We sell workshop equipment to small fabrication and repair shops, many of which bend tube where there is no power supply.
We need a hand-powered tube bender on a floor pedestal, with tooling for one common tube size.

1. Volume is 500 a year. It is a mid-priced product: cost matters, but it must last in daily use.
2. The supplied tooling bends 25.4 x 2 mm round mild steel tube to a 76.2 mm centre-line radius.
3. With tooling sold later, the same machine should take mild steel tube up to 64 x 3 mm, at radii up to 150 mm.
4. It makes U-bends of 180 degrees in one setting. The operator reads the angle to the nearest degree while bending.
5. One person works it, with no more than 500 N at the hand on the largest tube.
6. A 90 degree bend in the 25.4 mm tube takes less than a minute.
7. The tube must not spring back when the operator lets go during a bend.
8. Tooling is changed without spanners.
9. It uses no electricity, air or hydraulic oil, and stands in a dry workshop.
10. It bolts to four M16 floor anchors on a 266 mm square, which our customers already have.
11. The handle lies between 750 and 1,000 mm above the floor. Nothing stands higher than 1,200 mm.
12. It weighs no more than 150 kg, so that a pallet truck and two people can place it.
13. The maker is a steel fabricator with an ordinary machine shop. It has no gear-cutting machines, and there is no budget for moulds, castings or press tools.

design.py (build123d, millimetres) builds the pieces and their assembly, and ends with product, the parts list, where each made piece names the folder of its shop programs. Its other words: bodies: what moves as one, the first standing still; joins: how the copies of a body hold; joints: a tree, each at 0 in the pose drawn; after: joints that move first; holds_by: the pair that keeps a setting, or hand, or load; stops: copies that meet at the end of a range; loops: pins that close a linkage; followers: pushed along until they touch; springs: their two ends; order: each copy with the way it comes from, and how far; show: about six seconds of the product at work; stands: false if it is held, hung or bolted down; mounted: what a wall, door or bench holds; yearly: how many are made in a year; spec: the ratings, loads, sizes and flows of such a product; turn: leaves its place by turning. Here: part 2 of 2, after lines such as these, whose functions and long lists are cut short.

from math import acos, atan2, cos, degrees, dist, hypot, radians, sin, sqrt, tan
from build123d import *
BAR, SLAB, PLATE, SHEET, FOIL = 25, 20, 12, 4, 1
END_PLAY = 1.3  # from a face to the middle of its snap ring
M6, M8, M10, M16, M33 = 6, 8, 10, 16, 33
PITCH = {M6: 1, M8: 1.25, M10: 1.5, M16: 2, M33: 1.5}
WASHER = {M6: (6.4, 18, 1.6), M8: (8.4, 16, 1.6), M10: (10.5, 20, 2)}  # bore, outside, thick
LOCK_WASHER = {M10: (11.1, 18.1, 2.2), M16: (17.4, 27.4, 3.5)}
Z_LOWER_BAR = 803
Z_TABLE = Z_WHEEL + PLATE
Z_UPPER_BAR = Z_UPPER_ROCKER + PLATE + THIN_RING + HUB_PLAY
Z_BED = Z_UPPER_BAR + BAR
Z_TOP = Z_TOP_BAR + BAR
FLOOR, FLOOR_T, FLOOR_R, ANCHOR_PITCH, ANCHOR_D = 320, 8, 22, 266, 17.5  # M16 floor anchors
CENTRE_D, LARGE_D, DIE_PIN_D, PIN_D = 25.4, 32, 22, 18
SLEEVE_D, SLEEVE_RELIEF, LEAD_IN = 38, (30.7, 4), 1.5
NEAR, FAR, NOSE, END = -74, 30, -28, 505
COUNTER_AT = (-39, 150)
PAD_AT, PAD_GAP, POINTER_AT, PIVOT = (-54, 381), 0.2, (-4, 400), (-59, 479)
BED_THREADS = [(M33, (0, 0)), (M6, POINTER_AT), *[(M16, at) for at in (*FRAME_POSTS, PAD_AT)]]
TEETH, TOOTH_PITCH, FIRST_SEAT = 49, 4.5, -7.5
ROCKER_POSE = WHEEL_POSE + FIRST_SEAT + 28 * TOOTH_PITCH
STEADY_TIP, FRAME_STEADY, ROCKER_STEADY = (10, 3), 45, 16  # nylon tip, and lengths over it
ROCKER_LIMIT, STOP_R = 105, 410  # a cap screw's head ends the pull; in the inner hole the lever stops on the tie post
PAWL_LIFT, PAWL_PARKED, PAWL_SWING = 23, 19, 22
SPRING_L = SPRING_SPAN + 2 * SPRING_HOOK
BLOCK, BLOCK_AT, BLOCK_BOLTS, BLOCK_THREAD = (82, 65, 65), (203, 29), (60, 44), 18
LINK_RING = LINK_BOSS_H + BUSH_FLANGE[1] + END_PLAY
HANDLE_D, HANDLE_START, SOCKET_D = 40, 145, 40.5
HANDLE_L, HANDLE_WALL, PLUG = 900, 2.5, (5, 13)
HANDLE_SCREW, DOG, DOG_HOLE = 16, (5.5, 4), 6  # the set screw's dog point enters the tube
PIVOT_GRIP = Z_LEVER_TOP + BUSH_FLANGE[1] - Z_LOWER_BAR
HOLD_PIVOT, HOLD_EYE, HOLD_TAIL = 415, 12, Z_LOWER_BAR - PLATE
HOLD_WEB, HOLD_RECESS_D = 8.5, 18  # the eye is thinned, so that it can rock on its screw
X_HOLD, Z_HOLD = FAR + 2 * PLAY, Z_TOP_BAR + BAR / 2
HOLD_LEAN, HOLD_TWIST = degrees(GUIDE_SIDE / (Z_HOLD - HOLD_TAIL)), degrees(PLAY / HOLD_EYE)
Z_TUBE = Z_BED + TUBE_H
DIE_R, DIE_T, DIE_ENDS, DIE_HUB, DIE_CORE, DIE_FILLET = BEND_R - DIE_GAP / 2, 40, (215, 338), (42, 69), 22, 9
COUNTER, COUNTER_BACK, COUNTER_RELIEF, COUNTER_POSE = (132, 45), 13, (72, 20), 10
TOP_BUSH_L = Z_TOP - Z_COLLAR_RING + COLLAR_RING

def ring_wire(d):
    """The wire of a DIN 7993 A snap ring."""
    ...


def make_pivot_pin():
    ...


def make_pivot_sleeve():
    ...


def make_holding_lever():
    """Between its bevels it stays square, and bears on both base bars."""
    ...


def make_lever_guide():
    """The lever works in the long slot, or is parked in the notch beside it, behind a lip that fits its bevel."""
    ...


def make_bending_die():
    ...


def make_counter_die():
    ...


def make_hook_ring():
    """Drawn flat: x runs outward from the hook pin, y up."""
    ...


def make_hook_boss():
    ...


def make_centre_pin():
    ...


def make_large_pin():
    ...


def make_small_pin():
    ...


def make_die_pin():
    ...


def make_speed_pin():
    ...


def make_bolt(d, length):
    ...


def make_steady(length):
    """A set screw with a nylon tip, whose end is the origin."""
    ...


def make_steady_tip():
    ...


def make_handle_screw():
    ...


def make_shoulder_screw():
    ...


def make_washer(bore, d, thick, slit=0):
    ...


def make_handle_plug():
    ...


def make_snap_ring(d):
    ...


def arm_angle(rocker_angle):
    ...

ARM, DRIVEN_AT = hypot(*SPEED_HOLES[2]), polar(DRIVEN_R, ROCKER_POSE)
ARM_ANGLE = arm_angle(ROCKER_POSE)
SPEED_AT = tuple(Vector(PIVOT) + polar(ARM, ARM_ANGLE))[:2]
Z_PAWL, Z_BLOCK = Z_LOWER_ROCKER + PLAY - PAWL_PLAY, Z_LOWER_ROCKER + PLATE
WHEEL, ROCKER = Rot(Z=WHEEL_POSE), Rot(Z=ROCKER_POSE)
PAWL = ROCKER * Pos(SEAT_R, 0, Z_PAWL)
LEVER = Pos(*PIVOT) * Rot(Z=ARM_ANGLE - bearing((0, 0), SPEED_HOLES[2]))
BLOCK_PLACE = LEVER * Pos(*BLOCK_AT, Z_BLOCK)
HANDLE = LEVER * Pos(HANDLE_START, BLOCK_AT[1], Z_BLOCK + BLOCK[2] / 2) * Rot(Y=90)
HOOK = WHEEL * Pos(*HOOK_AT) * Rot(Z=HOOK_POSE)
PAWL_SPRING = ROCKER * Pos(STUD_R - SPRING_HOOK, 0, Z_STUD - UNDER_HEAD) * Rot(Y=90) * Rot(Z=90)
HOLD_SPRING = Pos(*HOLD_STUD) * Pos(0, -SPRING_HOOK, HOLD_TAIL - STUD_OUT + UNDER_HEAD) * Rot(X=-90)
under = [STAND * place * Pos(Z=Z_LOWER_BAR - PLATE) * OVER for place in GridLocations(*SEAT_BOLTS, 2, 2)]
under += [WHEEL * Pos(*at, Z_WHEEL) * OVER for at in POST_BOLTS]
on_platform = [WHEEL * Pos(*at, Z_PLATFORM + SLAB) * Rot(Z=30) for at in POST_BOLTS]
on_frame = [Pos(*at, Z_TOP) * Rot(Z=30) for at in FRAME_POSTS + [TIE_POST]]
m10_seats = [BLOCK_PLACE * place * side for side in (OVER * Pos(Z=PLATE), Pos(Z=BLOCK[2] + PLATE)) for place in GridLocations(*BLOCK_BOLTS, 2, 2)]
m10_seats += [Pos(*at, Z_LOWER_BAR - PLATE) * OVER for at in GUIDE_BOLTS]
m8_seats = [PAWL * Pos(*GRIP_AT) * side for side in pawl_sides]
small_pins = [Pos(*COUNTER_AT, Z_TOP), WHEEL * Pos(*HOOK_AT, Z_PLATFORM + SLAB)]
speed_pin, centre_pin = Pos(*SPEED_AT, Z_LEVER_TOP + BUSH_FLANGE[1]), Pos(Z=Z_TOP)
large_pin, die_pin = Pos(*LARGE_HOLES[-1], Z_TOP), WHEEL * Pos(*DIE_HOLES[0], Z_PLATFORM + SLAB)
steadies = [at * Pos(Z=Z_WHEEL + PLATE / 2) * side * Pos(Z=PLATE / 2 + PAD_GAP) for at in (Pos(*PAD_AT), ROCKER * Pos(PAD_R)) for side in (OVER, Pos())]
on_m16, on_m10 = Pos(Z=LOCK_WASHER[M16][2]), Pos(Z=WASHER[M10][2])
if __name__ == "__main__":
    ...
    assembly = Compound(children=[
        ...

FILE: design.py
        HANDLE * Pos(Z=HANDLE_L) * make_handle_plug(),  # Handle plug-1
        BLOCK_PLACE * Pos(0, -HANDLE_D / 2, BLOCK[2] / 2) * Rot(X=90) * make_handle_screw(),  # Handle screw-1
        Pos(*PIVOT, Z_LOWER_BAR + PIVOT_GRIP) * make_pivot_pin(),  # Pivot pin-1
        Pos(*PIVOT, Z_BLOCK) * make_pivot_sleeve(),  # Pivot sleeve-1
        Pos(X_HOLD, HOLD_PIVOT, Z_HOLD) * Plane.YZ.location * make_holding_lever(),  # Holding lever-1
        Pos(FAR, HOLD_PIVOT, Z_HOLD) * Rot(Y=90) * make_shoulder_screw(),  # Shoulder screw-1
        Pos(Z=Z_LOWER_BAR - PLATE) * make_lever_guide(),  # Lever guide-1
        WHEEL * Pos(Z=Z_BED) * make_bending_die(),  # Bending die-1
        Pos(*COUNTER_AT, Z_BED) * Rot(Z=COUNTER_POSE) * make_counter_die(),  # Counter die-1
        HOOK * Pos(Z=Z_TABLE) * make_hook_boss(),  # Hook boss-1
        HOOK * Pos(0, SLAB / 2, Z_TUBE) * Rot(X=90) * make_hook_ring(),  # Hook ring-1
        centre_pin * make_centre_pin(),  # Centre pin-1
        large_pin * make_large_pin(),  # Large pin-1
        die_pin * make_die_pin(),  # Die pin-1
        speed_pin * make_speed_pin(),  # Speed pin-1
        *[place * make_small_pin() for place in small_pins],  # Small pin
        *[place * Pos(Z=ring_wire(PIN_D) / 2) * make_snap_ring(PIN_D) for place in small_pins + [speed_pin]],  # Snap ring A18
        Pos(*PIVOT, Z_LOWER_BAR - END_PLAY) * make_snap_ring(PIN_D),  # Snap ring A18-4
        Pos(*DRIVEN_AT, Z_BLOCK + LINK_RING) * make_snap_ring(PIN_D),  # Snap ring A18-5
        die_pin * Pos(Z=ring_wire(DIE_PIN_D) / 2) * make_snap_ring(DIE_PIN_D),  # Snap ring A22-1
        centre_pin * Pos(Z=ring_wire(CENTRE_D) / 2) * make_snap_ring(CENTRE_D),  # Snap ring A25-1
        large_pin * Pos(Z=ring_wire(LARGE_D) / 2) * make_snap_ring(LARGE_D),  # Snap ring A32-1
        *[place * make_steady(FRAME_STEADY) for place in steadies[:2]],  # Frame steady
        *[place * make_steady_tip() for place in steadies[:2]],  # Frame steady tip
        *[place * make_steady(ROCKER_STEADY) for place in steadies[2:]],  # Rocker steady
        *[place * make_steady_tip() for place in steadies[2:]],  # Rocker steady tip
        *[place * make_washer(*LOCK_WASHER[M16], slit=0.7) for place in under + on_platform + on_frame],  # Lock washer M16
        *[place * on_m16 * make_bolt(M16, 35) for place in under],  # Bolt M16x35
        *[place * on_m16 * make_bolt(M16, 40) for place in on_platform],  # Bolt M16x40
        *[place * on_m16 * make_bolt(M16, 170) for place in on_frame[:2]],  # Bolt M16x170
        on_frame[2] * on_m16 * make_bolt(M16, 240),  # Bolt M16x240-1
        *[place * make_washer(*WASHER[M10]) for place in m10_seats],  # Washer M10
        *[place * on_m10 * make_washer(*LOCK_WASHER[M10], slit=0.5) for place in m10_seats],  # Lock washer M10
        *[place * on_m10 * Pos(Z=LOCK_WASHER[M10][2]) * make_bolt(M10, 30) for place in m10_seats],  # Bolt M10x30
        *[place * make_washer(*WASHER[M8]) for place in m8_seats],  # Washer M8
        *[place * Pos(Z=WASHER[M8][2]) * make_bolt(M8, 16) for place in m8_seats],  # Bolt M8x16
    ])


def made(material, finish, *names):
    return {name: {"folder": name.lower().replace(" ", "_"), "material": material, "finish": finish} for name in names}


def bought(name, material, finish, grams):
    return {"bought": name, "material": material, "finish": finish, "grams": grams}


def male(d, start, end):
    return {"threads": [{"male": True, "d": d, "pitch": PITCH[d], "from": [0, 0, start], "to": [0, 0, end]}]}


def steady(name, length, grams):
    sold_as = f"set screw with nylon tip M16 x {length}, socket 8"
    return {name: bought(sold_as, "steel, 45H", BLACK, grams) | male(M16, STEADY_TIP[1], length), f"{name} tip": bought(sold_as, "pa66", "white nylon", 0.5)}


def copies(name, *numbers):
    return [f"{name}-{n}" for n in numbers]


def ones(*names):
    return [f"{name}-1" for name in names]


def put(way, travel, *steps):
    """Steps that all come from one side; each is a copy or a list of copies."""
    return [{"put": [step] if isinstance(step, str) else step, "from": way, "travel": travel} for step in steps]


def group(name, first, steps):
    return {"group": name, "steps": [{"put": [first]}, *steps]}


def tipped(name, n):
    return [f"{name}-{n}", f"{name} tip-{n}"]


def m10_bolts(*numbers):
    return [copies(name, *numbers) for name in ("Washer M10", "Lock washer M10", "Bolt M10x30")]


def hinge(name, on, at, **more):
    if name in STOPS:
        more["range"] = [end[0] for end in STOPS[name]]
    return {"name": name, "type": "hinge", "on": on, "moves": name, "at": list(at), "axis": ABOVE, **more}


def spring(copy, place, start, end):
    return {"copy": copy, "from": [start, list(place.position)], "to": [end, list((place * Pos(Z=SPRING_L)).position)]}


def stroke(teeth_before):
    """A pull takes the wheel on by three teeth; on the way back the drive pin rides over them."""
    pull = [{"lever": arm_angle(ROCKER_POSE - teeth * TOOTH_PITCH) - ARM_ANGLE, "wheel": -(teeth_before + teeth) * TOOTH_PITCH}
            for teeth in (0.25, 0.5, 1, 1.5, 2, 2.5, 3)]
    return [*[{"move": move, "seconds": 0.2, "steady": True} for move in pull], {"move": {"lever": 0}, "seconds": 0.8}]


ABOVE, BELOW, SIDE = [0, 0, 1], [0, 0, -1], [1, 0, 0]
ALONG_HANDLE = list(LEVER.x_axis.direction)
S235, S355, ALLOY, BLACK, BLUE = "mild steel S235", "structural steel S355", "alloy steel 42CrMo4", "blackened steel", "#3c46b4 paint"
LINED = "mild steel strip with sintered bronze and PTFE lining"
RINGED_PINS = list(zip(copies("Small pin", 1, 2) + ones("Speed pin", "Die pin", "Centre pin", "Large pin"),
                       copies("Snap ring A18", 1, 2, 3) + ones("Snap ring A22", "Snap ring A25", "Snap ring A32")))

LOCKED = {"Frame steady-1": "Lower base bar", "Frame steady-2": "Upper base bar", "Rocker steady-1": "Lower rocker", "Rocker steady-2": "Upper rocker",
          "Centre sleeve-1": "Upper base bar", "Shoulder screw-1": "Counter die platform", "Rocker screw-1": "Lower rocker", "Stop screw-1": "Lower base bar",
          "Bolt M6x16-1": "Drive pin", "Bolt M8x16-1": "Release grip", "Bolt M8x16-2": "Release grip"}
STOPS = {
    "lever": [(arm_angle(ROCKER_LIMIT) - ARM_ANGLE, "Lower rocker", "Stop screw"), (13.4, "Link", "Handle block")],
    "wheel": [(-110.5, "Upper base bar", "Round post"), (91.5, "Upper base bar", "Flat post")],
    "hook": [(-27, "Hook ring", "Round post"), (127, "Hook ring", "Bending die")],
    "counter die": [(-19.9, "Counter die", "Bending die"), (29, "Counter die", "Bending die")],
}

product = {
    "name": "Manual pedestal tube bender",
    "yearly": 500,
    "pieces": {
        **made(S235, "black paint", "Floor plate", "Top plate"),
        **made(S355, "black paint", "Column"),
        **made(S355, "dark grey paint", "Handle"),
        **made(S355, BLUE, "Wheel"),
        **made("acetal (POM)", "#3c64d2 plastic", "Wheel ring", "Thin ring", "Top ring", "Top collar"),
        **made(S355, BLACK, "Lower base bar", "Counter die platform", "Hook platform", "Upper rocker", "Lower rocker", "Lever plate",
               "Link", "Link boss", "Lever guide", "Frame post", "Base spacer", "Rocker spacer"),
        **made(S235, BLACK, "Round post", "Flat post", "Release grip", "Handle block", "Pivot sleeve"),
        **made(ALLOY, BLACK, "Centre pin", "Large pin", "Small pin", "Die pin", "Speed pin", "Pivot pin", "Drive pin", "Driven pin",
               "Holding lever", "Bending die", "Counter die", "Hook ring", "Hook boss"),
        **made(S355, "zinc steel", "Engagement plate"),
        **made("brass C360", "brass", "Top bush"),
        **made("stainless steel 304", "stainless steel", "Pointer"),
        **made("spring steel", BLACK, "Spring"),
        **made("aluminium 5052-H32", "#3a3a40 anodised aluminium", "Scale"),
        **made("aluminium 5052-H32", "aluminium", "Label", "Nameplate"),
        "Upper base bar": {"folder": "upper_base_bar", "material": S355, "finish": BLACK,
                           "threads": [{"male": False, "d": d, "pitch": PITCH[d], "from": [*at, 0], "to": [*at, BAR]} for d, at in BED_THREADS]},
        "Centre sleeve": {"folder": "centre_sleeve", "material": ALLOY, "finish": BLACK,
                          **male(M33, Z_UPPER_BAR - Z_LOWER_BAR + SLEEVE_RELIEF[1], Z_BED - Z_LOWER_BAR - 1)},
        **{f"Bolt {size}": {"bought": f"ISO4017 {size}"} for size in ("M16x35", "M16x40", "M16x170", "M10x30", "M8x16", "M6x16")},
        "Bolt M16x240": bought("hexagon bolt M16 x 240, partly threaded, ISO 4014, 8.8", "steel 8.8", "zinc steel", 410) | male(M16, -240, -183),
        "Washer M10": {"bought": "ISO7089 M10"},
        "Washer M8": {"bought": "ISO7089 M8"},
        "Stud nut": {"bought": "ISO4032 M6"},
        "Spring stud": {"bought": "ISO4762 M6x35", "finish": BLACK},
        "Stop screw": {"bought": "ISO4762 M16x20", "finish": BLACK},
        "Pointer screw": {"bought": "ISO7380 M6x12", "finish": BLACK},
        "Rocker screw": {"bought": "ISO10642 M8x45", "finish": BLACK},
        "Handle screw": bought("set screw with dog point M8 x 16, ISO 4028", "steel, 45H", BLACK, 4.5) | male(M8, 0, HANDLE_SCREW - DOG[1]),
        **steady("Frame steady", FRAME_STEADY, 55),
        **steady("Rocker steady", ROCKER_STEADY, 14),
        "Washer M6": bought("large or penny washer ISO7093 M6, 18 x 1.6, zinc steel", "mild steel", "zinc steel", 2.8),
        "Lock washer M16": bought("spring lock washer M16, DIN 127 B, 16.2 x 27.4 x 3.5", "zinc steel", "zinc steel", 9.2),
        "Lock washer M10": bought("spring lock washer M10, DIN 127 B, 10.2 x 18.1 x 2.2", "zinc steel", "zinc steel", 2.6),
        "Handle plug": bought("tube end plug or cap, plug for tube dia. 40 x 1-2.5", "polyethylene", "black plastic", 7.1),
        "Warning sign": bought("self-adhesive warning sign, crushing of hands, ISO 7010 W024, printed to order, 28 x 40 x 1", "aluminium", "#f0be00 paint", 3),
        "Hub bush": bought("wrapped composite bush 38 x 42 x 12", LINED, "tin-plated steel", 23),
        "Platform bush": bought("wrapped composite bush 38 x 42 x 20", LINED, "tin-plated steel", 38),
        "Flanged bush": bought("flanged cast bronze bush 18 x 24 x 15, flange 30 x 3", "bronze", "brass", 32),
        "Plain bush": bought("plain cast bronze bush 18 x 24 x 12, ISO 4379", "bronze", "brass", 21),
        **{f"Snap ring A{d}": bought(f"round wire snap ring DIN 7993 A{d}, on a shaft {d}, wire {ring_wire(d)}", "spring steel", "steel, oiled", grams)
           for d, grams in ((18, 0.8), (22, 1.6), (25, 1.8), (32, 3.7), (38, 4.4))},
        "Shoulder screw": bought("shoulder screw 10 x 10, M8, ISO 7379, 12.9", "alloy steel 12.9", BLACK, 20.4) | male(M8, 0, -13),
    },
    "bodies": {
        "frame": ones("Floor plate"),
        "wheel": ones("Wheel", "Scale", "Label", "Round post", "Flat post", "Hook platform", "Platform bush", "Nameplate", "Die pin", "Snap ring A22")
        + ["Hub bush-2", "Top ring-1", "Small pin-2", "Snap ring A18-2"] + copies("Lock washer M16", *range(5, 11))
        + copies("Bolt M16x35", 5, 6, 7) + copies("Bolt M16x40", 1, 2, 3),
        "rocker": ones("Lower rocker", "Upper rocker", "Rocker spacer", "Rocker screw", "Driven pin", "Spring stud", "Stud nut")
        + copies("Hub bush", 1, 3) + copies("Rocker steady", 1, 2) + copies("Rocker steady tip", 1, 2) + ["Thin ring-2", "Snap ring A18-5"],
        "pawl": ones("Drive pin", "Release grip", "Bolt M6x16") + ["Spring stud-2", "Stud nut-2", "Warning sign-2"]
        + copies("Engagement plate", 1, 2) + copies("Washer M6", 1, 2) + copies("Washer M8", 1, 2) + copies("Bolt M8x16", 1, 2),
        "lever": ones("Handle block", "Handle", "Handle plug", "Handle screw", "Speed pin") + ["Snap ring A18-3", "Warning sign-1"] + copies("Lever plate", 1, 2)
        + copies("Flanged bush", *range(1, 6)) + copies("Plain bush", 1, 2, 3) + sum(m10_bolts(*range(1, 9)), []),
        "link": ones("Link", "Link boss") + ["Flanged bush-6"],
        "hold": ["Holding lever-1", "Spring stud-4", "Stud nut-4", "Warning sign-3"],
        "hook": ones("Hook ring", "Hook boss"),
        "counter die": ones("Counter die"),
        "die": ones("Bending die"),
    },
    "joins": [
        # MIG welds; their beads are not drawn
        *[[*ones(a, b), "weld"] for a, b in (("Floor plate", "Column"), ("Column", "Top plate"), ("Link", "Link boss"), ("Hook ring", "Hook boss"))],
        *[[f"Hub bush-{i + 1}", plate, "press"] for i, plate in enumerate(ones("Lower rocker", "Wheel", "Upper rocker"))],
        *[[f"Flanged bush-{i + 1}", plate, "press"] for i, plate in enumerate(["Lever plate-1"] + 4 * ["Lever plate-2"] + ["Link-1"])],
        *[[bush, "Lever plate-1", "press"] for bush in copies("Plain bush", 1, 2, 3)],
        ["Top bush-1", "Counter die platform-1", "press"], ["Platform bush-1", "Hook platform-1", "press"], ["Handle plug-1", "Handle-1", "press"],
        ["Scale-1", "Wheel-1", "glue"], ["Label-1", "Wheel-1", "glue"], ["Nameplate-1", "Hook platform-1", "glue"],
        *[[f"Warning sign-{i + 1}", seat, "glue"] for i, seat in enumerate(["Lever plate-2", "Engagement plate-2", "Holding lever-1"])],
        *[[screw, f"{seat}-1", "glue"] for screw, seat in LOCKED.items()],  # thread-locking compound
        *[[ring, pin, "snap"] for pin, ring in RINGED_PINS + [("Pivot pin-1", "Snap ring A18-4"), ("Driven pin-1", "Snap ring A18-5"), ("Top bush-1", "Snap ring A38-1")]],
        *[[ring, seat, "rests"] for (_, ring), seat in zip(RINGED_PINS, ["Counter die platform-1", "Hook platform-1", "Flanged bush-5",
                                                                         "Hook platform-1", "Top bush-1", "Counter die platform-1"])],
        ["Thin ring-2", "Upper rocker-1", "rests"], ["Top ring-1", "Hook platform-1", "rests"], ["Top collar-1", "Snap ring A38-1", "rests"],
    ],
    "joints": [
        # The speed pin is in the outer hole; the lever runs -108 to 4 in the middle one, -120 to -4 in the inner
        hinge("lever", "frame", (*PIVOT, Z_BED), holds_by="hand"),
        # Rocker and link swing only as far as the lever takes them, not all round
        hinge("rocker", "frame", (0, 0, Z_TABLE)),
        hinge("link", "lever", (*SPEED_AT, Z_TABLE)),
        {"name": "pawl", "type": "turn-slide", "on": "rocker", "moves": "pawl", "at": list(PAWL.position), "axis": list(ROCKER.x_axis.direction),
         "about": ABOVE, "range": {"slide": [0, PAWL_LIFT], "turn": [0, PAWL_SWING]}, "after": {"pawl.slide": PAWL_LIFT}},
        # Swung out of the teeth, the holding lever rocks sideways on its screw into the notch of its guide
        {"name": "hold", "type": "ball", "on": "frame", "moves": "hold", "at": [X_HOLD + HOLD_WEB / 2, HOLD_PIVOT, Z_HOLD], "axis": SIDE,
         "range": {"turn": [0, 5.5], "lean": [0, HOLD_LEAN], "tilt": [-HOLD_TWIST, 0]}, "after": {"hold.turn": 5}},
        # The holding lever holds against springback only; the ratchet reaches 193.5 of this range, the hand the rest
        hinge("wheel", "frame", (0, 0, Z_TABLE), holds_by=ones("Holding lever", "Wheel")),
        hinge("hook", "wheel", (HOOK * Pos(Z=Z_TUBE)).position),
        hinge("counter die", "frame", (*COUNTER_AT, Z_TUBE), lifts_off=True),  # it rises on its pin, and comes off once that is pulled
        # The die stands on the frame, pinned to the wheel; this slide is only its play on the pins
        {"name": "die", "type": "slide", "on": "wheel", "moves": "die", "at": [0, 0, Z_TUBE], "axis": ABOVE,
         "range": [0, Z_TOP - TOP_BUSH_L - Z_BED - DIE_HUB[1]], "holds_by": "hand"},
    ],
    "stops": [{"joint": joint, "at": at, "between": ones(*pair)} for joint, ends in STOPS.items() for at, *pair in ends],
    "loops": [{"between": ["link", "rocker"], "at": [*DRIVEN_AT, Z_UPPER_BAR + 8], "axis": ABOVE}],
    "followers": [{"joint": "pawl.slide", "between": ones("Drive pin", "Wheel"), "toward": -1},
                  {"joint": "hold.turn", "between": ones("Holding lever", "Wheel"), "toward": -1}],
    "springs": [spring("Spring-1", PAWL_SPRING, "rocker", "pawl"), spring("Spring-2", HOLD_SPRING, "frame", "hold")],
    "order": [
        {"put": ["Floor plate-1"]},
        *put(ABOVE, 30, "Column-1", "Top plate-1", "Lower base bar-1", "Stop screw-1"),
        *[{"put": copies(name, *pair), "path": [[0, 0, -50], [side * FLOOR, 0, 0]]}
          for name in ("Lock washer M16", "Bolt M16x35") for pair, side in (((1, 2), -1), ((3, 4), 1))],
        *put(BELOW, 50, "Lever guide-1", *m10_bolts(9, 10), "Stud nut-3", "Spring stud-3"),
        group("lower rocker", "Lower rocker-1", put(ABOVE, 30, "Hub bush-1", tipped("Rocker steady", 1))),
        group("upper rocker", "Upper rocker-1", put(ABOVE, 40, "Hub bush-3", tipped("Rocker steady", 2), "Stud nut-1", "Spring stud-1")),
        group("wheel", "Wheel-1", put(ABOVE, 30, "Hub bush-2", "Scale-1", "Label-1", "Round post-1", "Flat post-1")
              + put(BELOW, 50, copies("Lock washer M16", 5, 6, 7), copies("Bolt M16x35", 5, 6, 7))),
        *put(BELOW, 120, "Centre sleeve-1"),  # held up on a stand, it pilots the stack, and is then screwed into the upper base bar
        *put(ABOVE, 100, "Thin ring-1", "@lower rocker", "Wheel ring-1", "@wheel", "Wheel ring-2", "Driven pin-1", "Rocker spacer-1", "@upper rocker",
             "Rocker screw-1", "Thin ring-2", "Base spacer-1", "Upper base bar-1"),
        *put(BELOW, 60, tipped("Frame steady", 1)),
        group("hook platform", "Hook platform-1", put(ABOVE, 30, "Platform bush-1", "Nameplate-1")),
        *put(ABOVE, 60, tipped("Frame steady", 2), "Pointer-1", "Pointer screw-1", "@hook platform", "Top ring-1", copies("Frame post", 1, 2, 3)),
        group("platform", "Counter die platform-1", put(ABOVE, 70, "Top bush-1")),
        *put(ABOVE, 70, "@platform"),
        *[{"put": [ring], "path": [[0, 0, -15], [-150, 0, 0]]} for ring in ones("Top collar", "Snap ring A38")],
        *put(ABOVE, 60, "Drive pin-1", "Engagement plate-2", "Washer M6-1", "Stud nut-2", "Spring stud-2", "Warning sign-2"),
        *put(BELOW, 60, "Release grip-1", "Engagement plate-1", ["Washer M6-2", "Washer M8-2"], ["Bolt M6x16-1", "Bolt M8x16-2"]),
        *put(ABOVE, 30, "Washer M8-1", "Bolt M8x16-1"),
        *put(list(ROCKER.y_axis.direction), 40, "Spring-1"),
        group("link", "Link boss-1", put(ABOVE, 20, "Link-1", "Flanged bush-6")),
        *put(ABOVE, 60, "@link", "Snap ring A18-5"),
        group("lever", "Lever plate-1", put(BELOW, 20, "Flanged bush-1", copies("Plain bush", 1, 2, 3))
              + put(ABOVE, 40, "Handle block-1", "Lever plate-2", copies("Flanged bush", 2, 3, 4, 5), *m10_bolts(5, 6, 7, 8), "Warning sign-1") + put(BELOW, 40, *m10_bolts(1, 2, 3, 4))),
        *put([0, 1, 0], 150, "@lever", "Pivot sleeve-1"),
        *put(ABOVE, 140, "Pivot pin-1"),
        *put(BELOW, 10, "Snap ring A18-4"),
        *put(ABOVE, 300, "Holding lever-1"),
        *put(BELOW, 40, "Stud nut-4", "Spring stud-4"),
        *put(SIDE, 50, "Shoulder screw-1", "Spring-2", "Warning sign-3"),
        *put(ALONG_HANDLE, 130, "Handle-1", "Handle plug-1"),
        *put(list(-LEVER.y_axis.direction), 15, "Handle screw-1"),
        *put([-1, 0, 0], 200, "Bending die-1", "Counter die-1"),
        group("hook", "Hook boss-1", put([0, -1, 0], 20, "Hook ring-1")),
        *put([0, -1, 0], 120, "@hook"),
        *[group(pin, pin, put(ABOVE, 70, ring)) for pin, ring in RINGED_PINS],
        *put(ABOVE, 300, *[f"@{pin}" for pin, _ in RINGED_PINS]),
        # The pins keep the plates in line while their bolts are tightened
        *put(ABOVE, 250, copies("Lock washer M16", *range(8, 14)), copies("Bolt M16x170", 1, 2), "Bolt M16x240-1", copies("Bolt M16x40", 1, 2, 3)),
    ],
    "show": stroke(0) + stroke(3) + stroke(6),
    "spec": {
        "size": [None, None, 1067],
        "grams": 132000,
        "mates": [["Floor plate-1", f"holes {ANCHOR_PITCH}"], *[[die, "groove for 1 inch round tube"] for die in ones("Bending die", "Counter die")]],
        "work": [{"drive": "lever", "by": "arm", "out": "rocker", "travel": 3 * TOOTH_PITCH, "newtons": 900000}],  # 25 rod at the fastest speed
        "loads": [{"joint": "wheel", "newton_metres": 3900}, {"joint": "lever", "newtons": 500}],  # 64 x 3 tube at the slowest
    },
    "stands": False,
    "mounted": ["Floor plate-1"],
}
